Subject: Digital servo for our model and robot range

Hello,

We sell model cars, aircraft and small robots, and need a standard-size digital servo with metal gears to steer wheels, move control surfaces and drive light arm joints. We expect to buy 50,000 a year. It is a middle-priced product: cost matters, but a stripped gear costs us a customer.

At stall it must give 0.94 N m on 4.8 V and 1.18 N m on 6 V. Unloaded on 6 V it should turn 60 degrees in 0.15 s or less. On 6 V it must hold 3.5 kg on a 10 mm horn for long periods. Crashes and hard landings put up to 1.57 N m on the shaft and 157 N sideways on the spline, and nothing may break. Free play at the horn should stay under 1 degree.

Pulses from 850 to 2,150 microseconds should give 120 degrees of travel. Users will also force the horn past that by hand, and linkages will jam; neither may ruin the servo. The receiver can spare 15 W at 6 V.

It must drop into our existing mounts. The body is 40 x 20 mm, for a panel opening of 41 x 20.5 mm. It needs four 4.4 mm mounting holes on 48.2 x 10 mm, each open to the end by a 2.7 mm slot. Overall height is at most 50 mm, and mass at most 65 g with its lead. Our horns have the usual 25-tooth, 5.9 mm spline and an M3 screw. The lead must be at least 250 mm long, with a three-way socket at 2.54 mm pitch for 0.64 mm square pins.

Expect rain and puddle splashes, but no immersion. How and where it is made is up to you.

Regards

## Design

**Getting 1.18 N m out of a 20 mm wide case**

The width decides most of this. With 1 mm walls I have 18 mm inside, so the motor can be about 17 mm across. An ordinary brushed motor of that size with a 2.4 ohm winding gives 5.7 mN m at 2.5 A and runs at 21,000 rpm unloaded on 6 V. Lead and bridge add about 0.2 ohm, so the stall current is 6 / 2.6 = 2.3 A and the torque about 5.2 mN m. Four spur meshes at 95% each pass on 81%. I then need 1.18 / (0.0052 x 0.81), or about 280 : 1.

Three stages would save a gear and a little friction. The last wheel can be only about 18 mm across, which limits that stage to 3.4 : 1. The other two would then need 9 : 1 each. With a 9-tooth pinion at module 0.3 that is an 81-tooth wheel, 24 mm across, and it doesn't fit. So there are four stages: 9 : 46, 12 : 48, 12 : 48 and 10 : 34, which make 278 : 1. On 4.8 V the motor's own friction takes a larger share, which would leave (1.85 - 0.2) / (2.31 - 0.2) x 1.18 = 0.92 N m, short of 0.94. The motor therefore gets magnets 5% stronger on the same winding. It then gives 6.0 mN m at 2.5 A and runs at 20,000 rpm, which makes 1.24 N m on 6 V and 0.97 on 4.8 V. The unloaded speed is 20,000 / 278 = 71.9 rpm, or 60 degrees in 0.14 s.

The motor could lie down, which would save a few millimetres of height. It would need a crown gear in the first stage, and that mesh has to be set endways. I have height to spare, so the motor stands upright and all shafts are parallel.

**Four axes in one line**

The output stands 10 mm from the lead end. The centre pin is 11 mm from it and the outer pin 9 mm further on. The first and third gears share the centre pin, and the second turns on the outer one. The motor's axis falls only 0.75 mm from the outer pin, so that pin can't reach the floor. I carry it on a hollow post above the motor pinion and make the second wheel a hat that turns over the post.

The potentiometer goes straight under the output, with its split blade sprung into a slot in the output gear. Driving it through a side gear would put backlash into the position signal.

Users will force the horn, so a 2 mm steel pin in the output wheel meets two shoulders in the top case, 180 degrees apart. That is well outside the 120 degrees commanded and inside the potentiometer's 220. At 1.57 N m the pin pushes with 1.57 / 0.0062 = 253 N. On a flat shoulder that would be a line contact, so each shoulder has a hollow that fits the pin, and the pressure falls to about 80 MPa, where the case's PBT breaks at about 130.

**Teeth and pins**

The last mesh sees 1.24 / 0.0085 = 146 N at stall and 185 N at 1.57 N m. I give it module 0.5 and a 4.3 mm face. In the wheel's tooth roots I estimate 273 MPa at 185 N. Plastic is out of the question at that stress. Brass yields only at about 310, but at stall the estimate is 215 MPa, which is above its fatigue strength of about 140, so frequent stalls would crack it. The output gear is therefore 42CrMo4 at 30 HRC, which yields at about 700 and stands about 400 in fatigue. It costs more than brass and is plated with 0.005 mm of chemical nickel against rust.

The third mesh carries a third of the force but has only module 0.3 and 1.8 mm of face. Per unit of face and module it is loaded 1.4 times as hard, and brass would yield. That wheel is 42CrMo4 too, and both are hobbed in the tempered state. The first two wheels are brass. The three pinions on the pins are case-hardened 16MnCr5, because each of their teeth works several times per turn of the wheel. Pressure angle is 25 degrees, with pinions shifted outward to thicken their roots.

The centre pin is 2 mm hardened steel. In a crash the last mesh loads it with 185 / cos 25° = 204 N. Taken as a point load in the middle of a 9.45 mm span, that bends it with 482 N mm, and 482 / 0.785 = 614 MPa is easy for it, even with a tenth more from the third mesh: at 60 HRC it yields above 1,500. It sits in a brass bush at each end, to spread the load in the plastic. The outer pin is 1.5 mm and needs a bush only at its top.

**Holding the shaft against 157 N**

Two ball bearings, 6 x 10 x 2.5 mm, carry the output 8.1 mm apart. The lower one sits on a fixed post inside a skirt of the output gear. The first wheel's rim passes the foot of that post by 0.26 mm, so a larger bore won't go in there, and I use the same bearing above. The horn force acts 13.2 mm above the lower bearing and loads the upper one with 157 x 13.2 / 8.1 = 256 N. Its static rating is 218 N. With the tooth force added, static safety is about 0.7 above and 0.9 below, so a crash may mark the races.

**Three mouldings, two of which set the gear centres**

At 50,000 a year the case is injection moulded. It has three parts: a middle case with a floor between gears and electronics, a top case and a bottom cover. A two-part case would leave nothing to hold the motor and the pins' feet while the gears go in. The material is PBT with 30% glass, which takes up practically no water, so the gear centres don't drift as nylon's would.

Every seat for a ball bearing or brass bush in the mouldings has crush flats or ribs, 0.045 mm tight on the radius, so the fit grips whatever the moulding scatter. The last mesh has only 0.03 mm of backlash as drawn and jams if its axes close by 0.03 mm. Position tolerances of about 0.1 mm on the seats would allow 0.10. The seats therefore get 0.05 mm, and the moulds' core pins have to be corrected to 0.02 mm after the first shots. That still allows 0.05, so the output gear comes in five tooth thicknesses in steps of 0.02 mm, from 0.04 under the drawn one to 0.04 over it. Each case gets the thickest that turns freely. Lips 2 mm high guide the top case before the pins meet their bushes. The tabs are part of the top case, which also holds the upper bearing, so the larger bearing load goes straight into the mount.

**Wires, board and closing up**

The 18 x 16 mm board lies under the potentiometer, between ribs of the middle case and posts of the cover. Two wires run to the motor and three thin ones to the potentiometer, folded in a loop. If the bridge fails, the firmware can't cut the current, and a jammed motor could heat until it burns. One of the motor's wires therefore starts at a flat thermal fuse, which is glued to the motor's end beside a tag and opens for good at 115 °C. The lead leaves through a rubber grommet squeezed into a notch of the cover. After 2 s without movement the firmware cuts the drive to a third, which leaves about 0.8² x 2.4 = 1.5 W in the motor.

The fuse is spot-welded to its tag and its wire at the bench, because a soldering iron would open it. The pins go in first, then motor and potentiometer from below, each pressed in with a dab of glue. The board follows with its other wires already soldered to it, and the fuse's wire and the motor's free tag are soldered last. That wire is only about 9 mm long, so tweezers on the fuse's bare lead draw off the heat meanwhile. The output gear is chosen by trial under the top case, with the second gear left out. Then all gears go in from above and are greased, and the top case comes straight down. After the centre is trimmed in the firmware, the grommet and cover go on and four 2 x 30 mm screws clamp all three mouldings from below. Taking those screws out opens both ends for service.

**Check against the brief**

- Stall torque: 1.24 N m on 6 V and 0.97 on 4.8 V by calculation, which is only 5% and 3% more than asked. To be tested on the first motors and gears.
- Speed: 0.14 s for 60 degrees at the motor's free speed. Gear friction will take some of the slack; to be tested.
- Holding 3.5 kg at 10 mm: this needs 0.34 N m. The motor gives 6.0 / (2.5 - 0.2) = 2.6 mN m per ampere. Friction helps to hold a load, and even without it the drive cut to a third holds 0.77 x 0.0026 x 278 = 0.56 N m. To be tested, with the heating.
- 1.57 N m and 157 N: teeth, pins and stops are calculated to hold. The plastic bearing post and the tabs are still to be worked out. Both ball bearings go over their static rating and may run rough afterwards. This stays open: it takes bearings rated for about 310 N above and 245 N below, with room made for them, or the buyer's word that rough running is no breakage. To be tested.
- Play: 0.49 degrees at drawn sizes, plus up to 0.1 from the ball bearings. Seats held only to about 0.1 mm could open the last mesh by 0.10 mm and add about 0.6, so the worst servos would miss 1 degree. With seats to 0.05 mm and the output gear chosen for each case, the last mesh adds up to 0.13 degrees and the third 0.11, which makes 0.83 in all. That the moulds hold 0.05 mm is to be proved on the first shots. The flanks will also bed in and add some play.
- Travel: the stops leave room for the 120 degrees; the firmware has to match them to the pulses.
- Forcing by hand: the stops, 180 degrees apart, are calculated for 1.57 N m. A harder pull is to be tested.
- Jammed linkage: the current cut is there; motor temperature is to be tested. The steel output teeth see 215 MPa at stall and the third wheel's about 300, against about 400 in fatigue. The brass second wheel's see about 0.6 x 215 = 130, too near brass's 140 for an estimate. They are to be calculated closely, and made wider or of steel if that fails. If the bridge fails, the thermal fuse has to cut the motor off, and heat opens it on 4.8 V too. That it opens in time, and stays whole in hard normal use, is to be tested.
- Supply: 6 x 2.3 = 13.8 W at stall by calculation. A motor of low resistance could draw up to 2.6 A, or 15.6 W, so the board limits the current to 2.4 A, or 14.4 W. This is to be tested.
- Fit: met. The body is 40 x 20 mm for an opening of 41 x 20.5, with the holes and slots as asked. The grommet's nose stands 5.6 mm out, so the servo goes into the panel tipped, lead end first.
- Height and mass: met, 43.9 mm of 50 over screw heads and spline, and 59 g of 65 with the lead.
- Spline, horn screw, lead and plug: met, with 25 teeth on 5.9 mm, an M3 thread and three sockets at 2.54 mm. The lead reaches about 280 mm from the case to its plug, of 250 asked.
- Splashes: lips, grease and grommet only, no gasket. The shaft has 0.1 mm of gap round it and no seal. A seal ring there and gaskets in the seams have to be designed before release. To be tested.
- Cost: not costed; prices at 50,000 a year, with the fitting by hand, are needed before release. The two ball bearings and the steel gears are where I chose to spend.

design.py (build123d, millimetres) builds the pieces and their assembly, and ends with product, the parts list, where each made piece names the folder of its shop programs. Its other words: bodies: what moves as one, the first standing still; joins: how the copies of a body hold; joints: a tree, each at 0 in the pose drawn; stops: copies that meet at the end of a range; couples: gears, screws, belts and cables; cables: drawn only; order: each copy with the way it comes from, and how far; show: about six seconds of the product at work; yearly: how many are made in a year; spec: the ratings, loads, sizes and flows of such a product; drives: what moves each axis; tools: tool points with their payload; tolerances: datums, sizes and fits that matter, by piece. Part 1 of 2:

FILE: design.py
"""Standard-size digital servo with metal gears: 40 x 20 case, 25-tooth spline, 0.94 N m at 4.8 V and 1.18 at 6 V."""

import math

from build123d import *


# Case. Top and middle case have their origin on the upper seam, the cover on the lower one.
LENGTH, WIDTH, CORNER_R = 40, 20, 1.5
WALL = 1
DRAFT = 0.5
FOOT = 0.6  # the screw heads stand this far proud of the cover
COVER_H, MIDDLE_H = 5.2, 20.8
LOWER_SEAM = FOOT + COVER_H
UPPER_SEAM = LOWER_SEAM + MIDDLE_H
EDGE_R = 0.2
INSIDE_R = 0.3
LIP_T, LIP_H, LIP_GAP = 0.9, 0.8, 0.05  # locating lips behind the lower seam
LID_LIP_H = 2  # the upper lips have no gap: they guide the top case before the pins enter, and keep the bearings in line
SIDE_LIP_L, END_LIP_L = 29, 9

# Case screws
SCREW_X, SCREW_Y = 17.7, 7.7
SCREW_D, SCREW_L, SCREW_PITCH = 2, 30, 0.6
HEAD_D, HEAD_H = 3.3, 1.4
CROSS_L, CROSS_W, CROSS_DEPTH, CROSS_ANGLE = 2, 0.5, 0.9, 55
HEAD_SEAT_D = 3.8
CLEARANCE_D, PILOT_D, PILOT_DEPTH, POST_D = 2.2, 1.7, 7.6, 4

# Gear train: module, teeth of the pinion, teeth of the wheel, backlash (taken off the wheel); 278 : 1 in all
# Backlash and the gears' play on their pins come to 0.49 degrees at the spline. The axes may close by 0.09 at the motor
# and by 0.03 at the output, so the moulds' core pins are set to 0.02 after the first shots, and the output gear comes in
# five tooth thicknesses, 0.02 apart, of which the middle one is drawn
STAGE_1 = (0.3, 9, 46, 0.08)
STAGE_2 = (0.3, 12, 48, 0.05)
STAGE_3 = (0.3, 12, 48, 0.05)  # steel on steel
STAGE_4 = (0.5, 10, 34, 0.03)  # steel on steel
PRESSURE_ANGLE, SHIFT = 25, 0.2  # pinions are shifted outward and wheels inward
SEAT_ZONE, CENTRE_ZONE = 0.05, 0.05  # position tolerance of the moulded seats for bearings and outer pin, and for the centre pin


def centres(stage):
    return stage[0] * (stage[1] + stage[2]) / 2


# The four upright axes, on the long centre plane
OUTPUT_X = -10
CENTRE_X = OUTPUT_X + centres(STAGE_4)
OUTER_X = CENTRE_X + centres(STAGE_3)
MOTOR_X = CENTRE_X + centres(STAGE_1)

# Heights in the gear room, from the upper seam
FLOOR_Z, FLOOR_T = -0.7, 1.8
FILM = 0.05  # between thrust faces that rest on each other
PLAY = 0.15  # end play that outlasts the mouldings' scatter
WHEEL_1_Z, WHEEL_1_FACE = -0.3, 0.8
WHEEL_2_Z, WHEEL_2_FACE, WHEEL_2_H = 0.85, 1.1, 5.45
WHEEL_3_Z, WHEEL_3_FACE = 6.9, 1.8
WHEEL_4_Z, WHEEL_4_FACE = 2.3, 4.3
PINION_1_FACE, PINION_2_FACE, PINION_3_FACE = 1.75, 2.5, 4.6
MOTOR_PINION_Z, MOTOR_PINION_FACE = -0.7, 1.75
DRUM_D, DRUM_BORE, DRUM_WEB = 11, 9, 1.3
SMALL_SEAT_D, LARGE_SEAT_D = 2.9, 3.9  # the wheels' bores
GEAR_PRESS = 0.03  # the pinions' ground spigots (h6) are this much over their wheels' bores (H7)
PRESS = 0.02  # the knurled bushes are this much over their seats
PIN_PRESS = 0.015  # reamed holes for the pins and the motor's shaft are this much under
CRUSH, CRUSH_R, CRUSH_RIBS = 0.045, 0.4, 6  # ribs and flats stand this far into each moulded seat, so that it grips whatever the scatter
SEAT_GAP = 0.05  # round the potentiometer's bush
THRUST = 0.15  # each spigot stands out of its wheel as a thrust face
CHAMFER, LEAD_IN = 0.1, 0.3

# Hardened pins and their bushes
CENTRE_PIN_D, CENTRE_PIN_L, CENTRE_PIN_TOP = 2, 13, 10.5
OUTER_PIN_D, OUTER_PIN_L, OUTER_PIN_TOP = 1.5, 8, 10.2
PIN_LENGTH_FIT = "h12"  # these pins and the stop pin are ordered never over length, so that their ends stay clear of the top case
PIN_PLAY = 0.01  # in gears and upper bushes; the pins lean in their lower seats to meet the bushes
PIN_BOSS_D = 4.3
BUSH_L, BUSH_Z = 1.4, 8.95
# Bushes: outside, bore, length, lead-in
OUTER_BUSH = (3, OUTER_PIN_D + PIN_PLAY, BUSH_L, LEAD_IN)
CENTRE_BUSH = (3.5, CENTRE_PIN_D + PIN_PLAY, BUSH_L, LEAD_IN)
FOOT_BUSH = (5, CENTRE_PIN_D - PIN_PRESS, 2, CHAMFER)

# End stops: the pin beds in a hollow of each shoulder, at 80 MPa under 1.57 N m
STOP_PIN_D, STOP_PIN_L, STOP_RADIUS, STOP_PROUD = 2, 5, 6.2, 2.1
STOP_START, STOP_L, STOP_Y, STOP_Z = 0.3, 4.2, 4.7, 6.9
STOP_CORE_D, STOP_CORE_AT = 1.2, (3, 6.6)
TRAVEL, COMMANDED = 180, 120  # from stop to stop, and over the range of the command pulse

# Ball bearings MR106, 6 x 10 x 2.5, the largest that the shaft boss holds. Their static rating is 218 N;
# the proof load of 1.57 N m leaves a static safety of 0.7 and 0.9
BEARING_BORE, BEARING_D, BEARING_W = 6, 10, 2.5
BALL_D, BALLS, RING_T, RACE_R = 1, 10, 0.7, 0.52
CAGE_T, CAGE_W, CAGE_OFFSET = 0.35, 0.8, 0.2
LOWER_BEARING_Z, UPPER_BEARING_Z = 0.9, 9
SKIRT_D = 12  # it hangs from the output wheel round the lower bearing
BEARING_SLIP = 0.005  # the output gear slides into both bearings, so that no press acts through the balls
COLLAR_D, PEDESTAL_D, RELIEF_D, RELIEF = 6.6, 7.2, 8.8, 0.2  # shoulders touch one ring only

# Output shaft: standard 25T servo spline, with an M3 thread for the horn screw
SPLINE_TEETH, SPLINE_ROOT_D, SPLINE_LAND = 25, 5.24, 0.1
SPLINE_D, SPLINE_L, SPLINE_TOP, SPLINE_CHAMFER = 5.9, 3.9, 17.3, 0.4
NECK_D = 5.1
HORN_THREAD, HORN_PITCH, HORN_DEPTH, HORN_DRILL_DEPTH = 3, 0.5, 5.5, 7
SLOT_W, SLOT_L, SLOT_DEPTH = 1.41, 4.6, 3.5  # drives the potentiometer, and squeezes its split blade

# Top case, outside
SHOULDER_Z, STEP_H, STEP_IN = 8.6, 0.4, 0.5
DECK_Z, DECK_R, DECK_W, DECK_END, DECK_DRAFT = 10.7, 9.8, 17.8, 13.7, 3
DECK_CORNER_R, DECK_BLEND_R = 0.9, 5
FRAME_START, FRAME_Z, FRAME_RIM, LABEL_Z = 1.8, 11.2, 0.7, 10.9
LABEL_L, LABEL_W, LABEL_T, LABEL_GAP = 10.1, 15.8, 0.15, 0.1
LABEL_X = FRAME_START + FRAME_RIM + LABEL_GAP + LABEL_L / 2
PIN_BUMP_D, GEAR_BUMP_D, GEAR_BUMP_Z = 4, 12.6, 10.3
BOSS_STEPS = ((13.2, 11.8), (11.5, 12.6))  # diameter, top
SHAFT_HOLE_D = 6.2
# Tabs: standard servo mounting, four holes on 48.2 x 10
TAB_SPAN, TAB_W, TAB_Z, TAB_T, TAB_R = 53.8, 18, 0.7, 2.4, 0.9
MOUNT_X, MOUNT_Y, MOUNT_D, MOUNT_SLOT, MOUNT_CHAMFER = 48.2, 10, 4.4, 2.7, 0.5
TAB_RIB_W, TAB_RIB_H, TAB_RIB_R = 1.4, 1.3, 0.35
BLEND_R = 0.15

# Middle case, inside
GEAR_GAP = 0.25
HOOD_D, HOOD_Z, HOOD_ROOM_D, HOOD_ROOM_Z = 8.2, 2.3, 3.9, 1.45
CRADLE_H, CRADLE_T, CRADLE_ARC, CRADLE_GAP = 10, 1.1, 100, 0.1
RIB_T = 1
POT_SEAT_H = 1.7  # ribs hold the potentiometer this far under the floor, which stays whole round the bearing's post
BAY_H, BAY_GAP, BAY_RIB_PITCH = 5, 0.1, 7

# Motor: brushed, 17 across and 22.8 over its bushes, 6 V, 20,000 rpm, 2.4 ohm
MOTOR_D, MOTOR_L = 17, 20.4
MOTOR_Z = FLOOR_Z - FLOOR_T
MOTOR_BOSS_D, MOTOR_BOSS_H = 6, 1.2
MOTOR_SHAFT_D, MOTOR_SHAFT_L, SHAFT_GAP = 1, 3.6, 0.025
MOTOR_HOLE_D, MOTOR_HOLE_Y, PEG_H = 1.6, 5.2, 1
TAG_Y, TAG_W, TAG_T, TAG_L = 5.5, 1.8, 0.3, 1.6

# Thermal fuse: flat on the motor's end, between one tag and its wire
FUSE_L, FUSE_W, FUSE_T = 4, 2.5, 1.1
FUSE_LEAD_L, FUSE_LEAD_T = 0.8, 0.5
FUSE_X, FUSE_Y = MOTOR_X - (TAG_W + FUSE_L) / 2 - PLAY, TAG_Y - (TAG_T + FUSE_LEAD_T) / 2

# Potentiometer: 5 kilohm, 11 square
POT_W, POT_H, POT_R, POT_BUSH_D, POT_BUSH_H = 11, 6, 1, 5, 1.5
POT_Z = MOTOR_Z - POT_SEAT_H
POT_SHAFT_D, POT_SHAFT_L = 3, 11
POT_BLADE_T, POT_BLADE_L, POT_SLIT = 1.5, 4.7, 0.4
POT_PEG_D, POT_PEG_X = 1.2, -4.5
POT_LUG_X, POT_LUG_PITCH, POT_LUG_W, POT_LUG_T, POT_LUG_L = -4.7, 2.5, 1, 0.3, 2
PAD_L, PAD_W, PAD_T, PAD_R, PAD_X = 8, 9, 1, 1, 0.8

# Control board
BOARD_L, BOARD_W, BOARD_T, BOARD_NOTCH, NOTCH_BEVEL = 18, 16, 1, 3, 1
BOARD_X, BOARD_LIFT = -9.4, 3  # its centre, and its underside above the lower seam
BOARD_RESTS, BOARD_GRIP = (-3.5, 5), 0.7  # where ribs hold its long edges, and by how much
LEAD_HOLE_D, SENSE_HOLE_D = 0.9, 0.7
LEAD_HOLES = ((-3.7, 2.2), (-3.7, 0), (-3.7, -2.2))  # ground, supply, signal
MOTOR_HOLES = ((7.5, 3.5), (7.5, -3.5))
POT_HOLES = ((-7.6, 2), (-7.6, 0), (-7.6, -2))  # logic rail, wiper, ground

# Bottom cover
COVER_DRAFT = 1
COVER_WALL, COVER_FLOOR, COVER_LIP_END = 1.3, 1.1, 4  # the side lips end short of the motor
BEVEL_W, BEVEL_H = 1, 1.9

# Grommet, lead and plug
WIRE_D, MOTOR_WIRE_D, SENSE_WIRE_D = 1.3, 1.1, 0.8
LOOP_X, LOOP_Y, LOOP_R = -5, 2.2, 2.5  # the potentiometer's wires, 32 long, lie folded over the board
NOTCH_W, NOTCH_H = 5.6, 3.2
WAIST_W, WAIST_H, WAIST_L = 6, 3.6, 1.35  # the case squeezes the rubber round the wires by a sixth
FLANGE_W, FLANGE_H, FLANGE_T = 7, 4, 1.2
NOSE_L, NOSE_ROOT, NOSE_TIP = 4.4, (5.9, 3.2), (5.5, 2.9)
PLUG_L, PLUG_W, PLUG_T, PLUG_PITCH, PLUG_KEY = 14, 7.9, 2.7, 2.54, 0.6  # JR servo plug
WIRE_MOUTH, PIN_MOUTH = (2, 1.6, 1.6), (6, 0.9, 0.9)  # depth, width, height
LATCH, LATCH_X = (3, 1.2, 0.3), 9
BEND_R, COIL_Y, COIL_R, COIL_PITCH, COIL_EIGHTHS = 5.3, 26, 13, 1.35, 23

UP = (Align.CENTER, Align.CENTER, Align.MIN)
DOWN = (Align.CENTER, Align.CENTER, Align.MAX)
SCREWS = [(sx * SCREW_X, sy * SCREW_Y) for sx in (-1, 1) for sy in (-1, 1)]
ROOM_L, ROOM_W = LENGTH - 2 * WALL, WIDTH - 2 * WALL
LEAD_Z = LOWER_SEAM - NOTCH_H / 2
STOP_PIN_Z = WHEEL_4_Z + WHEEL_4_FACE + STOP_PROUD - STOP_PIN_L
PINION_1_Z = WHEEL_1_Z + WHEEL_1_FACE
PINION_2_Z = WHEEL_2_Z + WHEEL_2_H
OUTPUT_L = SPLINE_TOP - WHEEL_4_Z
SKIRT_H = WHEEL_4_Z - LOWER_BEARING_Z
RECESS_DEPTH = BEARING_W - SKIRT_H
FOOT_BUSH_Z = WHEEL_1_Z - THRUST - FILM - FOOT_BUSH[2]


def tip_d(module, teeth, shift, _):
    return module * (teeth + 2 + 2 * shift)


def pinion_of(stage):
    return stage[0], stage[1], SHIFT, 0


def wheel_of(stage):
    return stage[0], stage[2], -SHIFT, stage[3]


def tooth_outline(module, teeth, shift, backlash):
    """The outline of an involute gear with round roots; one tooth points along +x."""
    alpha, pitch = math.radians(PRESSURE_ANGLE), 2 * math.pi / teeth
    base = module * teeth / 2 * math.cos(alpha)
    root, tip = module * (teeth / 2 + shift - 1.25), tip_d(module, teeth, shift, backlash) / 2
    foot = root + 0.2 * module
    start = max(base, foot)

    def at(radius, turn):
        return radius * math.cos(turn), radius * math.sin(turn), 0

    def flank(radius, tooth, side):
        roll = math.acos(base / max(radius, base))
        half = (math.pi / 2 + 2 * shift * math.tan(alpha) - backlash / module) / teeth + math.tan(alpha) - alpha - math.tan(roll) + roll
        return at(radius, tooth * pitch + side * half)

    edges = []
    for k in range(teeth):
        for side in (-1, 1):
            for part in ((0, 0.1, 0.3), (0.3, 0.65, 1)):
                edges.append(Edge.make_three_point_arc(*(flank(start + f * (tip - start), k, side) for f in part)))
            if start > foot:
                edges.append(Edge.make_line(flank(foot, k, side), flank(start, k, side)))
        edges.append(Edge.make_three_point_arc(flank(tip, k, -1), at(tip, k * pitch), flank(tip, k, 1)))
        edges.append(Edge.make_three_point_arc(flank(foot, k, 1), at(root, (k + 0.5) * pitch), flank(foot, k + 1, -1)))
    return Face(Wire.combine(edges)[0])


def half_section(points):
    """A turned outline of (diameter, height) points."""
    with BuildSketch(Plane.XZ) as section:
        with BuildLine():
            Polyline([(d / 2, z) for d, z in points], close=True)
        make_face()
    return section.sketch


def gripping_seat(x, z, diameter, flats=CRUSH_RIBS, under=0):
    """A moulded bore at the size of what it takes, or a little under, with flats that are crushed on the way in."""
    with BuildSketch(Plane((x, 0, z))) as seat:
        Circle((diameter - under) / 2)
        RegularPolygon(diameter / 2 - CRUSH, flats, major_radius=False, mode=Mode.INTERSECT)
    return seat.sketch


def edges_at(part, z, x_from, x_to):
    """The level edges at height z that lie between two places along the case."""
    return [e for e in part.edges() if (box := e.bounding_box()).size.Z < 0.001 and abs(box.min.Z - z) < 0.001 and x_from < box.min.X and box.max.X < x_to]


def room(mouth, depth, angle=DRAFT, wall=WALL):
    """The inside of a case part, narrowing from its mouth; each corner is filled by a screw post."""
    with BuildPart() as inside:
        with BuildSketch(Plane.XY.offset(mouth)) as outline:
            Rectangle(LENGTH - 2 * wall, WIDTH - 2 * wall)
            with GridLocations(2 * SCREW_X + POST_D, 2 * SCREW_Y + POST_D, 2, 2):
                RectangleRounded(2 * POST_D, 2 * POST_D, POST_D / 2, mode=Mode.SUBTRACT)
            fillet([v for v in outline.vertices() if abs(v.X) > LENGTH / 2 - wall - EDGE_R or abs(v.Y) > WIDTH / 2 - wall - EDGE_R], 2 * INSIDE_R)
        extrude(amount=depth)
        draft(inside.faces().sort_by(Axis.Z)[1:-1], Plane.XY.offset(mouth), math.copysign(angle, depth))
        fillet(inside.edges().group_by(Axis.Z)[-1 if depth > 0 else 0], INSIDE_R)
    return inside.part


def deck_outline(z, inset=0):
    """The raised deck: round about the shaft, square at the label's end."""
    with BuildSketch(Plane.XY.offset(z)) as deck:
        with Locations((OUTPUT_X, 0)):
            Circle(DECK_R - inset)
            Rectangle(DECK_END - inset - OUTPUT_X, DECK_W - 2 * inset, align=(Align.MIN, Align.CENTER))
        fillet([v for v in deck.vertices() if OUTPUT_X < v.X < 0], DECK_BLEND_R)
        fillet(deck.vertices().group_by(Axis.X)[-1], DECK_CORNER_R)
    return deck.sketch


def make_top_case():
    ceiling, pocket_top = LABEL_Z - WALL - CHAMFER, UPPER_BEARING_Z + BEARING_W
    with BuildPart() as case:
        # Mounting tabs with open holes
        with BuildSketch(Plane.XY.offset(TAB_Z)):
            RectangleRounded(TAB_SPAN, TAB_W, TAB_R)
        extrude(amount=TAB_T, taper=2 * DRAFT)
        fillet(case.edges().group_by(Axis.Z)[-1], EDGE_R)
        with Locations((0, 0, TAB_Z + TAB_T)), GridLocations(MOUNT_X, MOUNT_Y, 2, 2):
            CounterSinkHole(MOUNT_D / 2, MOUNT_D / 2 + MOUNT_CHAMFER, counter_sink_angle=120)
        with GridLocations(TAB_SPAN, MOUNT_Y, 2, 2):
            Box(TAB_SPAN - MOUNT_X, MOUNT_SLOT, TAB_Z + TAB_T, align=UP, mode=Mode.SUBTRACT)
        with BuildSketch(Plane.XZ.offset(-TAB_RIB_W / 2)):
            with Locations((0, TAB_Z + TAB_T)):
                rib_l = TAB_SPAN - 4 * EDGE_R
                Trapezoid(rib_l, TAB_RIB_H, math.degrees(math.atan2(TAB_RIB_H, (rib_l - LENGTH) / 2 + EDGE_R)), align=(Align.CENTER, Align.MIN))
        extrude(amount=TAB_RIB_W)
        fillet([e for e in case.edges() if e.center().Z > TAB_Z + TAB_T + EDGE_R and abs(e.center().Y) > TAB_RIB_R], TAB_RIB_R)
        # Walls and the stepped shoulder
        with BuildSketch():
            RectangleRounded(LENGTH, WIDTH, CORNER_R)
        extrude(amount=SHOULDER_Z, taper=DRAFT)
        fillet(case.edges().group_by(Axis.Z)[-1], EDGE_R)
        with BuildSketch(Plane.XY.offset(SHOULDER_Z)):
            RectangleRounded(LENGTH - 2 * STEP_IN, WIDTH - 2 * STEP_IN, CORNER_R - STEP_IN)
        extrude(amount=STEP_H, taper=DECK_DRAFT)
        fillet(case.edges().group_by(Axis.Z)[-1], EDGE_R)
        # Bump over the second gear, raised deck, label frame and bump over the centre pin
        with BuildSketch(Plane.XY.offset(SHOULDER_Z)):
            with Locations((OUTER_X, 0)):
                Circle(GEAR_BUMP_D / 2)
        extrude(amount=GEAR_BUMP_Z - SHOULDER_Z, taper=DECK_DRAFT)
        fillet(case.edges().group_by(Axis.Z)[-1], EDGE_R)
        with BuildPart() as deck:
            extrude(deck_outline(SHOULDER_Z - 2 * EDGE_R), FRAME_Z - SHOULDER_Z + 2 * EDGE_R, taper=DECK_DRAFT)
            with BuildSketch(Plane.XY.offset(DECK_Z)):
                with Locations((FRAME_START, 0)):
                    Rectangle(LENGTH, LENGTH, align=(Align.MAX, Align.CENTER))
                with Locations((CENTRE_X, 0)):
                    Circle(PIN_BUMP_D / 2, mode=Mode.SUBTRACT)
            extrude(amount=FRAME_Z - DECK_Z, mode=Mode.SUBTRACT)
            fillet(deck.edges().group_by(Axis.Z)[-1], EDGE_R)
            fillet([e for e in edges_at(deck, DECK_Z, -LENGTH, LENGTH) if e.center().X < CENTRE_X - PIN_BUMP_D / 2 - EDGE_R], EDGE_R)
        with BuildSketch(Plane.XY.offset(LABEL_Z)):
            with Locations((LABEL_X, 0)):
                RectangleRounded(LABEL_L + 2 * LABEL_GAP, LABEL_W + 2 * LABEL_GAP, EDGE_R + LABEL_GAP)
        extrude(amount=FRAME_Z - LABEL_Z, mode=Mode.SUBTRACT)
        # Shaft boss in two steps
        for diameter, top in BOSS_STEPS:
            with BuildSketch(Plane.XY.offset(DECK_Z)):
                with Locations((OUTPUT_X, 0)):
                    Circle(diameter / 2)
            extrude(amount=top - DECK_Z, taper=DECK_DRAFT)
            fillet(case.edges().group_by(Axis.Z)[-1], EDGE_R)
        # Blends at the feet of the boss's steps and of the gear's bump
        for foot, (diameter, _) in zip((DECK_Z, BOSS_STEPS[0][1]), BOSS_STEPS):
            fillet(edges_at(case, foot, OUTPUT_X - diameter / 2 - FILM, OUTPUT_X + diameter / 2 + FILM), BLEND_R)
        fillet([e for e in edges_at(case, SHOULDER_Z + STEP_H, OUTER_X, OUTER_X + GEAR_BUMP_D / 2 + FILM) if e.center().X > DECK_END], BLEND_R)
        # Gear room, widened round the output wheel
        with BuildPart(mode=Mode.SUBTRACT):
            add(room(0, SHOULDER_Z + STEP_H - WALL - EDGE_R))
            extrude(deck_outline(STOP_Z, WALL + CHAMFER), ceiling - STOP_Z)
            with BuildSketch():
                with Locations((OUTPUT_X, 0)):
                    Circle(tip_d(*wheel_of(STAGE_4)) / 2 + GEAR_GAP)
            extrude(amount=STOP_Z, taper=DRAFT)
            # Two cored shoulders stay standing for the stop pin to meet
            for side in (-1, 1):
                with BuildSketch(Plane((OUTPUT_X, 0, STOP_Z))):
                    with Locations((STOP_START + STOP_L / 2, side * 1.5 * STOP_Y)):
                        RectangleRounded(STOP_L, STOP_Y, EDGE_R)
                    with Locations((0, side * STOP_RADIUS)):
                        Circle(STOP_PIN_D / 2 + PIN_PLAY, mode=Mode.SUBTRACT)
                    with Locations((STOP_CORE_AT[0], side * STOP_CORE_AT[1])):
                        Circle(STOP_CORE_D / 2, mode=Mode.SUBTRACT)
                extrude(amount=ceiling - STOP_Z, mode=Mode.SUBTRACT)
        # Pockets for the bearing and the pins' bushes
        with Locations((OUTPUT_X, 0, UPPER_BEARING_Z)):
            Cylinder(BEARING_D / 2 + WALL + CHAMFER, ceiling - UPPER_BEARING_Z, align=UP)
            Cone(BEARING_D / 2 + LEAD_IN, BEARING_D / 2 - LEAD_IN, 2 * LEAD_IN, align=UP, mode=Mode.SUBTRACT)
            Cylinder(RELIEF_D / 2, BEARING_W + RELIEF, align=UP, mode=Mode.SUBTRACT)
        extrude(gripping_seat(OUTPUT_X, UPPER_BEARING_Z, BEARING_D), BEARING_W, mode=Mode.SUBTRACT)
        with Locations((OUTPUT_X, 0, pocket_top)):
            Cylinder(SHAFT_HOLE_D / 2, SPLINE_TOP - pocket_top, align=UP, mode=Mode.SUBTRACT)
        with Locations((OUTER_X, 0, BUSH_Z + FILM)):  # the outer pin's boss runs into the deck's end wall
            Box(DECK_END - WALL - OUTER_X, OUTER_BUSH[0] + 2 * WALL, ceiling - BUSH_Z - FILM, align=(Align.MIN, Align.CENTER, Align.MIN))
        for x, (bush_d, *_) in ((CENTRE_X, CENTRE_BUSH), (OUTER_X, OUTER_BUSH)):
            with Locations((x, 0, BUSH_Z + FILM)):
                Cylinder(bush_d / 2 + WALL, ceiling - BUSH_Z - FILM, align=UP)
                Cone(bush_d / 2 + CHAMFER, bush_d / 2 - CHAMFER, 2 * CHAMFER, align=UP, mode=Mode.SUBTRACT)
            extrude(gripping_seat(x, BUSH_Z + FILM, bush_d, under=PRESS), BUSH_L - FILM, mode=Mode.SUBTRACT)
        with Locations((CENTRE_X, 0, BUSH_Z)):
            Cylinder(CENTRE_PIN_D / 2 + CHAMFER, CENTRE_PIN_TOP + PLAY - BUSH_Z, align=UP, mode=Mode.SUBTRACT)
        # Pilot holes for the case screws
        with Locations(SCREWS):
            Cone(PILOT_D / 2, PILOT_D / 2 - PILOT_DEPTH * math.tan(math.radians(DRAFT)), PILOT_DEPTH, align=UP, mode=Mode.SUBTRACT)
            Cone(CLEARANCE_D / 2, PILOT_D / 2 - EDGE_R, 3 * EDGE_R, align=UP, mode=Mode.SUBTRACT)
    return case.part


def lip_outline(z, ends, gap, side_end=SIDE_LIP_L / 2):
    """Lips that stand just inside the next part's walls."""
    with BuildSketch(Plane.XY.offset(z)) as lips:
        with Locations((side_end, 0)), GridLocations(0, ROOM_W - 2 * gap - LIP_T, 1, 2):
            Rectangle(SIDE_LIP_L / 2 + side_end, LIP_T, align=(Align.MAX, Align.CENTER))
        with Locations([(end * (ROOM_L / 2 - gap - LIP_T / 2), 0) for end in ends]):
            Rectangle(LIP_T, END_LIP_L)
    return lips.sketch


def make_middle_case():
    lean = math.tan(math.radians(DRAFT))
    wheel_1_room = tip_d(*wheel_of(STAGE_1)) / 2 + GEAR_GAP
    bay_w, rests = POT_W + 2 * BAY_GAP, [BOARD_X + x for x in BOARD_RESTS]
    with BuildPart() as case:
        with BuildSketch(Plane.XY.offset(-MIDDLE_H)):
            RectangleRounded(LENGTH, WIDTH, CORNER_R)
        extrude(amount=MIDDLE_H, taper=DRAFT)
        # Room for motor and board, open below
        add(room(-MIDDLE_H, MIDDLE_H + MOTOR_Z), mode=Mode.SUBTRACT)
        # Gear floor, sunk between the lips
        with BuildSketch():
            Rectangle(ROOM_L - 2 * LIP_T, ROOM_W - 2 * LIP_T)
            with Locations(SCREWS):
                Circle(POST_D / 2 + EDGE_R, mode=Mode.SUBTRACT)
        extrude(amount=FLOOR_Z, mode=Mode.SUBTRACT)
        extrude(lip_outline(0, (-1, 1), 0), LID_LIP_H, taper=DRAFT)
        chamfer(case.edges().group_by(Axis.Z)[-1], LEAD_IN)
        # Hood over the motor pinion, which carries the outer pin inside the second gear
        outer_seat = PINION_2_Z - DRUM_WEB - THRUST - FILM
        for diameter, foot, top in ((HOOD_D, FLOOR_Z, HOOD_Z), (PIN_BOSS_D, HOOD_Z, outer_seat)):
            with BuildSketch(Plane.XY.offset(foot)):
                with Locations((OUTER_X, 0)):
                    Circle(diameter / 2)
                with Locations((CENTRE_X, 0)):
                    Circle(wheel_1_room, mode=Mode.SUBTRACT)
            extrude(amount=top - foot, taper=DRAFT)
        extrude(gripping_seat(OUTER_X, OUTER_PIN_TOP - OUTER_PIN_L, OUTER_PIN_D, 3), outer_seat - OUTER_PIN_TOP + OUTER_PIN_L, mode=Mode.SUBTRACT)
        with Locations((OUTER_X, 0, outer_seat)):
            Cone(OUTER_PIN_D / 2 - CHAMFER, OUTER_PIN_D / 2 + CHAMFER, 2 * CHAMFER, align=DOWN, mode=Mode.SUBTRACT)
        # Seat for the centre pin's foot bush, right through the floor; the bush stops on the motor cradle's wall
        foot_d, _, foot_l, _ = FOOT_BUSH
        with Locations((CENTRE_X, 0, FOOT_BUSH_Z + foot_l - FILM)):
            Cylinder(foot_d / 2 + WALL, foot_l - FILM, align=DOWN)
            Cone(foot_d / 2 - CHAMFER, foot_d / 2 + CHAMFER, 2 * CHAMFER, align=DOWN, mode=Mode.SUBTRACT)
        extrude(gripping_seat(CENTRE_X, FOOT_BUSH_Z, foot_d, under=PRESS), foot_l - FILM, mode=Mode.SUBTRACT)
        # Seat that centres the motor by its bush, and room for its pinion
        extrude(gripping_seat(MOTOR_X, MOTOR_Z, MOTOR_BOSS_D), MOTOR_BOSS_H + CHAMFER, mode=Mode.SUBTRACT)
        with Locations((MOTOR_X, 0, MOTOR_Z)):
            Cone(MOTOR_BOSS_D / 2 + LEAD_IN, MOTOR_BOSS_D / 2 - CHAMFER, LEAD_IN + CHAMFER, align=UP, mode=Mode.SUBTRACT)
            Cone(HOOD_ROOM_D / 2 + CHAMFER, HOOD_ROOM_D / 2, HOOD_ROOM_Z - MOTOR_Z, align=UP, mode=Mode.SUBTRACT)
        # Short hollow post for the lower bearing, with crush ribs and a blend at its root
        with BuildPart() as post:
            with Locations((OUTPUT_X, 0, LOWER_BEARING_Z)):
                Cylinder(BEARING_BORE / 2, BEARING_W - EDGE_R, align=UP)
                chamfer(post.edges().group_by(Axis.Z)[-1], LEAD_IN)
                with PolarLocations(BEARING_BORE / 2 + CRUSH - CRUSH_R, CRUSH_RIBS):
                    Cylinder(CRUSH_R, BEARING_W - EDGE_R - 2 * LEAD_IN, align=UP)
                Cylinder(PEDESTAL_D / 2, LOWER_BEARING_Z - FLOOR_Z, align=DOWN)
        fillet(edges_at(case, FLOOR_Z, OUTPUT_X - PEDESTAL_D / 2 - FILM, OUTPUT_X + PEDESTAL_D / 2 + FILM).pop(), INSIDE_R)
        # Motor cradle: a curved wall, three ribs and a peg that clocks the can
        cradle_r = MOTOR_D / 2 + CRADLE_GAP
        spine = Edge.make_circle(cradle_r + CRADLE_T / 2, start_angle=180 - CRADLE_ARC / 2, end_angle=180 + CRADLE_ARC / 2)
        for depth in (0, CRADLE_H):
            with BuildSketch(Plane((MOTOR_X, 0, MOTOR_Z - depth))):
                SlotArc(spine, CRADLE_T - 2 * depth * lean)
        loft(ruled=True)
        with BuildSketch(Plane((MOTOR_X, 0, MOTOR_Z))):
            with GridLocations(0, 2 * cradle_r + WALL, 1, 2):
                Rectangle(2 * RIB_T, WALL)
            with Locations((cradle_r, 0)):
                Rectangle(ROOM_L / 2 + WALL / 2 - MOTOR_X - cradle_r, CRADLE_T, align=(Align.MIN, Align.CENTER))
        extrude(amount=-CRADLE_H, taper=DRAFT)
        with Locations((MOTOR_X, MOTOR_HOLE_Y, MOTOR_Z)):
            Cone(MOTOR_HOLE_D / 2 - LEAD_IN, MOTOR_HOLE_D / 2 - CHAMFER, PEG_H, align=DOWN)
        # Potentiometer bay, tied to the side walls; it stiffens the floor under the post
        with BuildSketch(Plane((OUTPUT_X, 0, MOTOR_Z))):
            Rectangle(bay_w + 2 * RIB_T, bay_w + 2 * RIB_T)
            with Locations([(x - OUTPUT_X, 0) for x in rests]):
                Rectangle(RIB_T, ROOM_W)
            Rectangle(bay_w, bay_w, mode=Mode.SUBTRACT)
        extrude(amount=-BAY_H, taper=DRAFT)
        # Its seat: a ring and three ribs, so that the peg finds room one way round only
        with BuildSketch(Plane((OUTPUT_X, 0, MOTOR_Z))):
            Circle(PEDESTAL_D / 2)
            Rectangle(RIB_T, ROOM_W)
            Rectangle((bay_w + RIB_T) / 2, RIB_T, align=(Align.MIN, Align.CENTER))
        extrude(amount=-POT_SEAT_H)
        with Locations((OUTPUT_X, 0, POT_Z)):
            Cylinder(POT_BUSH_D / 2 + SEAT_GAP, POT_SEAT_H, align=UP, mode=Mode.SUBTRACT)
            Cone(POT_BUSH_D / 2 + LEAD_IN, POT_BUSH_D / 2, LEAD_IN, align=UP, mode=Mode.SUBTRACT)
            Cone(POT_SHAFT_D / 2 + LEAD_IN, POT_SHAFT_D / 2 + EDGE_R, POT_SHAFT_L, align=UP, mode=Mode.SUBTRACT)
        # Two crush ribs on each wall keep the potentiometer from turning; their ends are pointed
        with Locations((OUTPUT_X, 0, MOTOR_Z - BAY_H + 2 * CRUSH_R)), PolarLocations(POT_W / 2 - CRUSH + CRUSH_R, 4), GridLocations(0, BAY_RIB_PITCH, 1, 2):
            Cylinder(CRUSH_R, BAY_H - 2 * CRUSH_R, align=UP)
            Cone(CHAMFER, CRUSH_R, 2 * LEAD_IN, align=DOWN)
        # Ribs for the board: over its edges, beside them, and across its end toward the motor
        underside = BOARD_LIFT + PLAY - MIDDLE_H
        for places, rib_y, rib_end in (
            (rests, BOARD_W / 2 - BOARD_GRIP, underside + BOARD_T),
            (rests, BOARD_W / 2 + PLAY, underside),
            ([BOARD_X + (BOARD_L + RIB_T) / 2 + PLAY], BOARD_W / 2 - BOARD_GRIP, underside),
        ):
            with BuildSketch(Plane.XY.offset(rib_end)):
                with Locations([(x, side * (rib_y + ROOM_W / 2 + EDGE_R) / 2) for x in places for side in (-1, 1)]):
                    Rectangle(RIB_T, ROOM_W / 2 + EDGE_R - rib_y)
            extrude(amount=MOTOR_Z - rib_end, taper=-DRAFT)
        # Screw holes, cored from both ends
        with Locations([(x, y, -MIDDLE_H / 2) for x, y in SCREWS]):
            Cone(CLEARANCE_D / 2, CLEARANCE_D / 2 + MIDDLE_H / 2 * lean, MIDDLE_H / 2, align=UP, mode=Mode.SUBTRACT)
            Cone(CLEARANCE_D / 2 + MIDDLE_H / 2 * lean, CLEARANCE_D / 2, MIDDLE_H / 2, align=DOWN, mode=Mode.SUBTRACT)
    return case.part


def make_bottom_cover():
    floor, seat = COVER_FLOOR - COVER_H, HEAD_H - FOOT - COVER_H
    with BuildPart() as cover:
        with BuildSketch():
            RectangleRounded(LENGTH, WIDTH, CORNER_R)
        extrude(amount=BEVEL_H - COVER_H, taper=COVER_DRAFT)
        extrude(cover.faces().sort_by(Axis.Z)[0], BEVEL_H, taper=math.degrees(math.atan2(BEVEL_W, BEVEL_H)))
        # Inside
        add(room(0, floor, COVER_DRAFT, COVER_WALL), mode=Mode.SUBTRACT)
        # Lips, each on a ledge that runs down to the floor
        extrude(lip_outline(LIP_H, (1,), LIP_GAP, COVER_LIP_END), floor - LIP_H, taper=-DRAFT)
        with Locations((MOTOR_X, 0, floor)):
            Cone(MOTOR_D / 2 + CHAMFER, MOTOR_D / 2 + LEAD_IN, 2 * LIP_H - floor, align=UP, mode=Mode.SUBTRACT)
            Cylinder(MOTOR_BOSS_D / 2, MIDDLE_H + MOTOR_Z - MOTOR_L - MOTOR_BOSS_H - floor - 2 * PLAY, align=UP)  # keeps the motor in mesh if its glue lets go
        # Posts that carry the board under the ribs of the middle case
        post_y = BOARD_W / 2 - BOARD_GRIP
        with BuildSketch(Plane.XY.offset(BOARD_LIFT)):
            with Locations([(BOARD_X + x, side * (post_y + ROOM_W / 2 - EDGE_R) / 2) for x in BOARD_RESTS for side in (-1, 1)]):
                Rectangle(2 * RIB_T, ROOM_W / 2 - EDGE_R - post_y)
        extrude(amount=floor - BOARD_LIFT, taper=-DRAFT)
        # Screw holes, and seats for the heads that break out through the bevel
        with Locations([(x, y, seat) for x, y in SCREWS]):
            Cone(CLEARANCE_D / 2, CLEARANCE_D / 2 + CHAMFER, -seat, align=UP, mode=Mode.SUBTRACT)
            Cylinder(HEAD_SEAT_D / 2, HEAD_H, align=DOWN, mode=Mode.SUBTRACT)
        # Notch for the grommet
        with BuildSketch(Plane.YZ.offset(-LENGTH / 2)):
            Trapezoid(NOTCH_W, NOTCH_H, 90 - COVER_DRAFT, rotation=180, align=(Align.CENTER, Align.MIN))
        extrude(amount=2 * WALL, mode=Mode.SUBTRACT)
    return cover.part


def output_shaft():
    """Collar, bearing journal and neck, from the wheel's upper face to the spline's root; the journal fills the hole in the boss."""
    journal_d, collar, boss = BEARING_BORE - BEARING_SLIP, UPPER_BEARING_Z - WHEEL_4_Z - PLAY, BOSS_STEPS[-1][1] - WHEEL_4_Z
    return [
        (COLLAR_D, WHEEL_4_FACE), (COLLAR_D, collar), (journal_d, collar), (journal_d, boss),
        (NECK_D, boss + (journal_d - NECK_D) / 2), (NECK_D, OUTPUT_L - SPLINE_L),
    ]


def spline_blank():
    return [(SPLINE_D, OUTPUT_L - SPLINE_L + SPLINE_CHAMFER), (SPLINE_D, OUTPUT_L - SPLINE_CHAMFER), (NECK_D, OUTPUT_L)]


def spline_outline():
    """Corners of the serration: vees of 90 degrees with a land between them; one vee opens toward +x."""
    pitch = 2 * math.pi / SPLINE_TEETH
    tooth = ((SPLINE_ROOT_D, 0), (SPLINE_D, pitch / 2 - SPLINE_LAND / SPLINE_D), (SPLINE_D, pitch / 2 + SPLINE_LAND / SPLINE_D))
    return [(d / 2 * math.cos(k * pitch + turn), d / 2 * math.sin(k * pitch + turn)) for k in range(SPLINE_TEETH) for d, turn in tooth]


def output_recess():
    """The seat of the lower bearing, from its mouth inward."""
    seat_d = BEARING_D + BEARING_SLIP
    return [(seat_d + 2 * LEAD_IN, -SKIRT_H), (seat_d, LEAD_IN - SKIRT_H), (seat_d, RECESS_DEPTH), (RELIEF_D, RECESS_DEPTH), (RELIEF_D, RECESS_DEPTH + RELIEF), (0, RECESS_DEPTH + RELIEF)]


def make_output_gear():
    with BuildPart() as gear:
        # Shaft and spline
        with BuildSketch(Plane.XY.offset(OUTPUT_L)):
            Polygon(*spline_outline(), align=None)
        extrude(amount=-SPLINE_L)
        revolve(half_section([(0, WHEEL_4_FACE), *output_shaft(), *spline_blank(), (0, OUTPUT_L)]), Axis.Z, mode=Mode.INTERSECT)
        revolve(half_section([(0, WHEEL_4_FACE), *output_shaft(), (0, output_shaft()[-1][1])]), Axis.Z)
        with Locations((0, 0, OUTPUT_L)):
            CounterSinkHole(HORN_THREAD / 2, HORN_THREAD / 2 + CHAMFER, HORN_DEPTH, 90)
            Hole((HORN_THREAD - HORN_PITCH) / 2, HORN_DRILL_DEPTH)
        # Wheel, with the bearing's recess, the drive slot and the stop pin's hole
        extrude(tooth_outline(*wheel_of(STAGE_4)), WHEEL_4_FACE, dir=(0, 0, 1))
        Cylinder(SKIRT_D / 2, SKIRT_H, align=DOWN)
        revolve(half_section([(0, -SKIRT_H), *output_recess()]), Axis.Z, mode=Mode.SUBTRACT)
        with BuildSketch(Plane.XY.offset(RECESS_DEPTH + RELIEF)):
            SlotOverall(SLOT_L, SLOT_W)
        extrude(amount=SLOT_DEPTH, mode=Mode.SUBTRACT)
        chamfer(edges_at(gear, RECESS_DEPTH + RELIEF, -SLOT_L / 2 - FILM, SLOT_L / 2 + FILM), LEAD_IN)
        with Locations((-STOP_RADIUS, 0, WHEEL_4_FACE)):
            CounterSinkHole((STOP_PIN_D - PIN_PRESS) / 2, STOP_PIN_D / 2 + EDGE_R, STOP_PIN_L - STOP_PROUD, 90)
    return gear.part


def bore(diameter, top, bottom):
    """A bore from its top down, with both mouths broken."""
    return [(diameter + 2 * CHAMFER, top), (diameter, top - CHAMFER), (diameter, bottom + CHAMFER), (diameter + 2 * CHAMFER, bottom)]


def plain_gear(teeth, face, bore_d):
    """The bore's lead-in lies in the upper face."""
    with BuildPart() as gear:
        extrude(tooth_outline(*teeth), face, dir=(0, 0, 1))
        revolve(half_section([(0, face), *bore(bore_d, face, 0)[:2], (bore_d, 0), (0, 0)]), Axis.Z, mode=Mode.SUBTRACT)
    return gear.part


def make_motor_pinion():
    return plain_gear(pinion_of(STAGE_1), MOTOR_PINION_FACE, MOTOR_SHAFT_D - PIN_PRESS)


def make_first_wheel():
    return plain_gear(wheel_of(STAGE_1), WHEEL_1_FACE, SMALL_SEAT_D)


def make_third_wheel():
    return plain_gear(wheel_of(STAGE_3), WHEEL_3_FACE, LARGE_SEAT_D)


def drum_outside():
    return [(DRUM_D, WHEEL_2_FACE), (DRUM_D, WHEEL_2_H - 2 * CHAMFER), (DRUM_D - 4 * CHAMFER, WHEEL_2_H)]


def drum_inside():
    return [(DRUM_BORE + 2 * CHAMFER, 0), (DRUM_BORE, CHAMFER), (DRUM_BORE, WHEEL_2_H - DRUM_WEB)]


def make_second_wheel():  # a hat: its hollow covers the hood and the motor pinion
    with BuildPart() as wheel:
        extrude(tooth_outline(*wheel_of(STAGE_2)), WHEEL_2_FACE, dir=(0, 0, 1))
        revolve(half_section([(0, WHEEL_2_FACE), *drum_outside(), (0, WHEEL_2_H)]), Axis.Z)
        revolve(half_section([(0, WHEEL_2_H), *bore(SMALL_SEAT_D, WHEEL_2_H, WHEEL_2_H - DRUM_WEB), *reversed(drum_inside()), (0, 0)]), Axis.Z, mode=Mode.SUBTRACT)
    return wheel.part


# Pinions: teeth, face, the pin, the wheel's bore and the wheel's thickness there
FIRST_PINION = (pinion_of(STAGE_2), PINION_1_FACE, CENTRE_PIN_D, SMALL_SEAT_D, WHEEL_1_FACE)
SECOND_PINION = (pinion_of(STAGE_3), PINION_2_FACE, OUTER_PIN_D, SMALL_SEAT_D, DRUM_WEB)
THIRD_PINION = (pinion_of(STAGE_4), PINION_3_FACE, CENTRE_PIN_D, LARGE_SEAT_D, WHEEL_3_FACE)


def spigot(seat_d, seat_l):
    """What is pressed into the wheel, from its end up to the teeth at z = 0."""
    return [(seat_d + GEAR_PRESS - 2 * CHAMFER, -seat_l - THRUST), (seat_d + GEAR_PRESS, -seat_l), (seat_d + GEAR_PRESS, 0)]


def tooth_ends(teeth, face):
    """The lead-in on which a pinion slides into mesh."""
    return [(tip_d(*teeth), face - LEAD_IN), (tip_d(*teeth) - 2 * LEAD_IN, face)]


def spigot_pinion(teeth, face, pin_d, seat_d, seat_l):
    end, rim_d = -seat_l - THRUST, tip_d(*teeth)
    with BuildPart() as pinion:
        extrude(tooth_outline(*teeth), face, dir=(0, 0, 1))
        revolve(half_section([(rim_d + 2 * LEAD_IN, face - 2 * LEAD_IN), tooth_ends(teeth, face)[-1], (rim_d + 2 * LEAD_IN, face)]), Axis.Z, mode=Mode.SUBTRACT)
        revolve(half_section([(0, end), *spigot(seat_d, seat_l), (0, 0)]), Axis.Z)
        revolve(half_section([(0, face), *bore(pin_d + PIN_PLAY, face, end), (0, end)]), Axis.Z, mode=Mode.SUBTRACT)
    return pinion.part


def make_first_pinion():
    return spigot_pinion(*FIRST_PINION)


def make_second_pinion():
    return spigot_pinion(*SECOND_PINION)


def make_third_pinion():
    return spigot_pinion(*THIRD_PINION)


def bush_outside(bush_d, length):
    return [(bush_d, 0), (bush_d, length - EDGE_R), (bush_d - 2 * EDGE_R, length)]


def bush(bush_d, bore_d, length, lead):
    """Knurled outside. The face at z = 0 takes the gear's thrust and leads the pin in; the other end leads into the pocket."""
    with BuildPart() as sleeve:
        revolve(half_section([(bore_d, length), (bore_d, lead), (bore_d + 2 * lead, 0), *bush_outside(bush_d, length)]), Axis.Z)
    return sleeve.part


def make_pin_bush():  # over the outer pin
    return bush(*OUTER_BUSH)


def make_centre_bush():  # over the centre pin
    return bush(*CENTRE_BUSH)


def make_foot_bush():  # pressed on the centre pin's foot, whose load it spreads in the floor
    return bush(*FOOT_BUSH)


def dowel(diameter, length, lead=LEAD_IN):
    with BuildPart() as pin:
        Cylinder(diameter / 2, length, align=UP)
        chamfer(pin.edges().filter_by(GeomType.CIRCLE), lead)
    return pin.part


def make_centre_pin():
    return dowel(CENTRE_PIN_D, CENTRE_PIN_L)


def make_outer_pin():
    return dowel(OUTER_PIN_D, OUTER_PIN_L)


def make_stop_pin():
    return dowel(STOP_PIN_D, STOP_PIN_L, CHAMFER)


def bearing_ring(inside_d):
    with BuildPart() as ring:
        with BuildSketch(Plane.XZ) as section:
            with Locations(((inside_d + RING_T) / 2, BEARING_W / 2)):
                Rectangle(RING_T, BEARING_W)
            chamfer(section.vertices(), CHAMFER)
            with Locations(((BEARING_BORE + BEARING_D) / 4, BEARING_W / 2)):
                Circle(RACE_R, mode=Mode.SUBTRACT)
        revolve(axis=Axis.Z)
    return ring.part


def make_bearing_inner_ring():
    return bearing_ring(BEARING_BORE)


def make_bearing_outer_ring():
    return bearing_ring(BEARING_D - 2 * RING_T)


def make_bearing_balls():
    pitch_r = (BEARING_BORE + BEARING_D) / 4
    with BuildPart() as balls:
        with BuildSketch(Plane.XZ):  # the cage
            with Locations((pitch_r, BEARING_W / 2 + CAGE_OFFSET)):
                Rectangle(CAGE_T, CAGE_W)
        revolve(axis=Axis.Z)
        with Locations((0, 0, BEARING_W / 2)), PolarLocations(pitch_r, BALLS):
            Sphere(BALL_D / 2)
    return balls.part

def make_motor():
    with BuildPart() as motor:
        Cylinder(MOTOR_D / 2, MOTOR_L, align=DOWN)
        fillet(motor.edges().group_by(Axis.Z)[-1], 3 * EDGE_R)
        Cylinder(MOTOR_BOSS_D / 2, MOTOR_BOSS_H, align=UP)
        with Locations((0, 0, -MOTOR_L)):
            Cylinder(MOTOR_BOSS_D / 2, MOTOR_BOSS_H, align=DOWN)
            fillet(motor.edges().group_by(Axis.Z)[0], 3 * EDGE_R)
            with GridLocations(0, 2 * TAG_Y, 1, 2):
                Box(TAG_W, TAG_T, TAG_L, align=DOWN)  # solder tags
        with GridLocations(0, 2 * MOTOR_HOLE_Y, 1, 2):
            Cylinder(MOTOR_HOLE_D / 2, 2 * PEG_H, align=DOWN, mode=Mode.SUBTRACT)
        with Locations((0, 0, MOTOR_BOSS_H)):
            Cylinder(MOTOR_SHAFT_D / 2 + SHAFT_GAP, MOTOR_L + MOTOR_BOSS_H + FILM, align=DOWN, mode=Mode.SUBTRACT)
    return motor.part


def make_motor_shaft():
    with BuildPart() as shaft:
        with Locations((0, 0, MOTOR_SHAFT_L)):
            Cylinder(MOTOR_SHAFT_D / 2, MOTOR_SHAFT_L + MOTOR_L, align=DOWN)
        chamfer(shaft.edges().group_by(Axis.Z)[-1], CHAMFER)
    return shaft.part


def make_thermal_fuse():  # the origin lies in the face against the motor's end
    with BuildPart() as fuse:
        Box(FUSE_L, FUSE_W, FUSE_T, align=DOWN)
        with Locations((0, 0, -TAG_L / 2)):
            Box(FUSE_L + 2 * FUSE_LEAD_L, FUSE_LEAD_T, FUSE_LEAD_T)  # leads, clear of the can
    return fuse.part


def make_potentiometer():
    with BuildPart() as pot:
        with BuildSketch():
            RectangleRounded(POT_W, POT_W, POT_R)
        extrude(amount=-POT_H)
        Cylinder(POT_BUSH_D / 2, POT_BUSH_H, align=UP)
        with Locations((POT_PEG_X, 0, 0)):
            Cylinder(POT_PEG_D / 2, PEG_H, align=UP)  # locating peg
        with Locations((0, 0, POT_BUSH_H)):
            Cylinder(POT_SHAFT_D / 2 + SHAFT_GAP, POT_BUSH_H + POT_H / 2 + FILM, align=DOWN, mode=Mode.SUBTRACT)
        with Locations((POT_LUG_X, 0, -POT_H)), GridLocations(0, POT_LUG_PITCH, 1, 3):
            Box(POT_LUG_T, POT_LUG_W, POT_LUG_L, align=DOWN)  # terminals
    return pot.part


def make_potentiometer_shaft():
    with BuildPart() as shaft:
        with Locations((0, 0, POT_SHAFT_L)):
            Cylinder(POT_SHAFT_D / 2, POT_SHAFT_L + POT_H / 2, align=DOWN)
            with GridLocations(0, POT_BLADE_T + POT_SHAFT_D, 1, 2):
                Box(POT_SHAFT_D, POT_SHAFT_D, POT_BLADE_L, align=DOWN, mode=Mode.SUBTRACT)  # two flats
            chamfer(shaft.edges().group_by(Axis.Z)[-1].filter_by(GeomType.LINE), LEAD_IN)
            Box(POT_SHAFT_D, POT_SLIT, POT_BLADE_L, align=DOWN, mode=Mode.SUBTRACT)  # each half presses on the slot with 2.5 N
    return shaft.part


def make_insulating_pad():  # on the potentiometer's back, toward the board
    with BuildPart() as pad:
        with BuildSketch():
            RectangleRounded(PAD_L, PAD_W, PAD_R)
        extrude(amount=PAD_T)
    return pad.part


def board_outline():
    """Corners of the board, notched for the two screw posts."""
    x, y = BOARD_L / 2, BOARD_W / 2
    half = [(x, y), (BOARD_NOTCH - x, y), (BOARD_NOTCH - x, y - BOARD_NOTCH + NOTCH_BEVEL), (BOARD_NOTCH - x - NOTCH_BEVEL, y - BOARD_NOTCH), (-x, y - BOARD_NOTCH)]
    return half + [(u, -v) for u, v in reversed(half)]


def make_control_board():
    with BuildPart() as board:
        with BuildSketch():
            Polygon(*board_outline(), align=None)
            with Locations(*LEAD_HOLES, *MOTOR_HOLES):
                Circle(LEAD_HOLE_D / 2, mode=Mode.SUBTRACT)
            with Locations(*POT_HOLES):
                Circle(SENSE_HOLE_D / 2, mode=Mode.SUBTRACT)
        extrude(amount=BOARD_T)
    return board.part


def make_grommet():  # the origin lies in the outer face of the cover's wall; the nose points to -x
    with BuildPart() as grommet:
        with BuildSketch(Plane.YZ):
            RectangleRounded(FLANGE_W, FLANGE_H, 2 * EDGE_R)
        extrude(amount=-FLANGE_T)
        for x, size in ((-FLANGE_T, NOSE_ROOT), (-FLANGE_T - NOSE_L, NOSE_TIP)):
            with BuildSketch(Plane.YZ.offset(x)):
                RectangleRounded(*size, 2 * EDGE_R)
        loft()
        with BuildSketch(Plane.YZ):  # waist
            RectangleRounded(WAIST_W, WAIST_H, EDGE_R)
        extrude(amount=WAIST_L)
        with BuildSketch(Plane.YZ.offset(WAIST_L)):  # inner flange
            RectangleRounded(FLANGE_W, FLANGE_H, 2 * EDGE_R)
        extrude(amount=WALL)
        with BuildSketch(Plane.YZ):
            SlotOverall(3 * WIRE_D, WIRE_D)
        extrude(amount=FLANGE_T + NOSE_L, both=True, mode=Mode.SUBTRACT)
    return grommet.part


def make_label():
    with BuildPart() as label:
        with BuildSketch():
            RectangleRounded(LABEL_L, LABEL_W, EDGE_R)
        extrude(amount=LABEL_T)
    return label.part


def make_case_screw():  # the origin lies under the head; the shank points to -z
    with BuildPart() as screw:
        Cylinder(HEAD_D / 2, HEAD_H, align=UP)
        fillet(screw.edges().group_by(Axis.Z)[-1], HEAD_H / 2)
        Cylinder(SCREW_D / 2, SCREW_L, align=DOWN)
        chamfer(screw.edges().group_by(Axis.Z)[0], SCREW_PITCH / 2)
        with BuildSketch(Plane.XZ.offset(-CROSS_W / 2)) as blade:
            with Locations((0, HEAD_H)):
                Trapezoid(CROSS_L, CROSS_DEPTH, CROSS_ANGLE, rotation=180, align=(Align.CENTER, Align.MIN))
        extrude(amount=CROSS_W, mode=Mode.SUBTRACT)
        extrude(blade.sketch.rotate(Axis.Z, 90), CROSS_W, mode=Mode.SUBTRACT)
    return screw.part


def make_plug():  # the wires enter at x = 0; it takes three pins of 0.64 square at 2.54
    with BuildPart() as plug:
        Box(PLUG_L, PLUG_W, PLUG_T, align=(Align.MIN, Align.CENTER, Align.MIN))
        chamfer(plug.edges().filter_by(Axis.X).group_by(Axis.Z)[-1], PLUG_KEY)  # keys it in the receiver
        with GridLocations(0, PLUG_PITCH, 1, 3):
            with Locations((0, 0, PLUG_T / 2)):
                Box(*WIRE_MOUTH, align=(Align.MIN, Align.CENTER, Align.CENTER), mode=Mode.SUBTRACT)
            with Locations((PLUG_L, 0, PLUG_T / 2)):
                Box(*PIN_MOUTH, align=(Align.MAX, Align.CENTER, Align.CENTER), mode=Mode.SUBTRACT)
            with Locations((LATCH_X, 0, PLUG_T)):
                Box(*LATCH, align=DOWN, mode=Mode.SUBTRACT)
    return plug.part


def seated(x, z, turn=0):
    """A place on the long centre plane, z from the upper seam."""
    return Location((x, 0, UPPER_SEAM + z), (0, 0, turn))


BOARD_Z = LOWER_SEAM + BOARD_LIFT
OVER = Rotation(180, 0, 0)
NOSE_X = -LENGTH / 2 - FLANGE_T - NOSE_L
COIL_X = NOSE_X - BEND_R + COIL_R
PLUG_PLACE = Location((COIL_X, COIL_Y, 0), (0, 0, 90 - 45 * COIL_EIGHTHS)) * Location((COIL_R, COIL_R, 0))


def half_tooth(stage):
    return 180 / stage[1]


def lead_way(k):
    """Wire k of the lead (-1 brown, 0 red, 1 orange), from its hole in the board to the plug."""
    hole_x, hole_y = LEAD_HOLES[k + 1]
    y, floor = -k * WIRE_D, WIRE_D / 2
    way = [
        ((BOARD_X + hole_x, hole_y, BOARD_Z), (0, 0, -1)),
        ((-LENGTH / 2 + COVER_WALL + WALL, y, LEAD_Z), (-1, 0, 0)),
    ]
    arcs = [(NOSE_X, BEND_R, BEND_R, step, LEAD_Z) for step in (-2, -1, 0)]
    arcs += [(COIL_X, COIL_Y, COIL_R, step, floor + COIL_PITCH * (COIL_EIGHTHS - step) / 8) for step in range(COIL_EIGHTHS + 1)]
    for centre_x, centre_y, radius, eighths, z in arcs:
        turn, radius = math.radians(180 - 45 * eighths), radius + k * WIRE_D
        way.append(((centre_x + radius * math.cos(turn), centre_y + radius * math.sin(turn), z), (math.sin(turn), -math.cos(turn), 0)))
    socket = PLUG_PLACE * Location((0, k * PLUG_PITCH, PLUG_T / 2))
    return way + [(tuple(socket.position), way[-1][1])]


def motor_wire(side):
    hole_x, hole_y = MOTOR_HOLES[side < 0]
    y, z = side * (TAG_Y - (TAG_T + MOTOR_WIRE_D) / 2), UPPER_SEAM + MOTOR_Z - MOTOR_L - TAG_L / 2
    start = FUSE_X - FUSE_L / 2 - FUSE_LEAD_L if side > 0 else MOTOR_X  # one wire starts at the thermal fuse
    return [((start, y, z), (-1, 0, 0)), ((BOARD_X + hole_x + 4 * MOTOR_WIRE_D, y, z), (-1, 0, 0)), ((BOARD_X + hole_x, hole_y, BOARD_Z), (0, 0, 1))]


def sense_wire(k):
    """Wire k from its lug out under the potentiometer, round a slanted loop and back to its hole in the board."""
    hole_x, hole_y = POT_HOLES[k + 1]
    y, top = -k * POT_LUG_PITCH, BOARD_Z + BOARD_T
    high, low = UPPER_SEAM + POT_Z - POT_H - POT_LUG_L + EDGE_R, top + LOOP_R
    across = tuple(Vector(0, 2 * LOOP_Y, low - high).normalized())
    return [
        ((OUTPUT_X + POT_LUG_X, y, high), (1, 0, 0)),
        ((LOOP_X, y - LOOP_Y, high), (1, 0, 0)),
        ((LOOP_X + LOOP_R, y, (high + low) / 2), across),
        ((LOOP_X, y + LOOP_Y, low), (-1, 0, 0)),
        ((BOARD_X + hole_x + LOOP_R, hole_y, low), (-1, 0, 0)),
        ((BOARD_X + hole_x, hole_y, top), (0, 0, -1)),
    ]


def cable(diameter, finish, way):
    return {"d": diameter, "finish": finish, "through": [["case", point, direction] for point, direction in way]}


def hinge(name, body, x, **more):
    return {"name": name, "type": "hinge", "on": "case", "moves": body, "at": [x, 0, UPPER_SEAM], "axis": [0, 0, 1], **more}


def put(copies, side, travel=15):
    return {"put": copies, "from": [0, 0, side], "travel": travel}


def axis_seat(x, z, diameter, zone=SEAT_ZONE):
    return {"at": [x, 0, z], "d": diameter, "position": zone}


def bearing(number):
    return [f"Bearing {part}-{number}" for part in ("inner ring", "balls", "outer ring")]
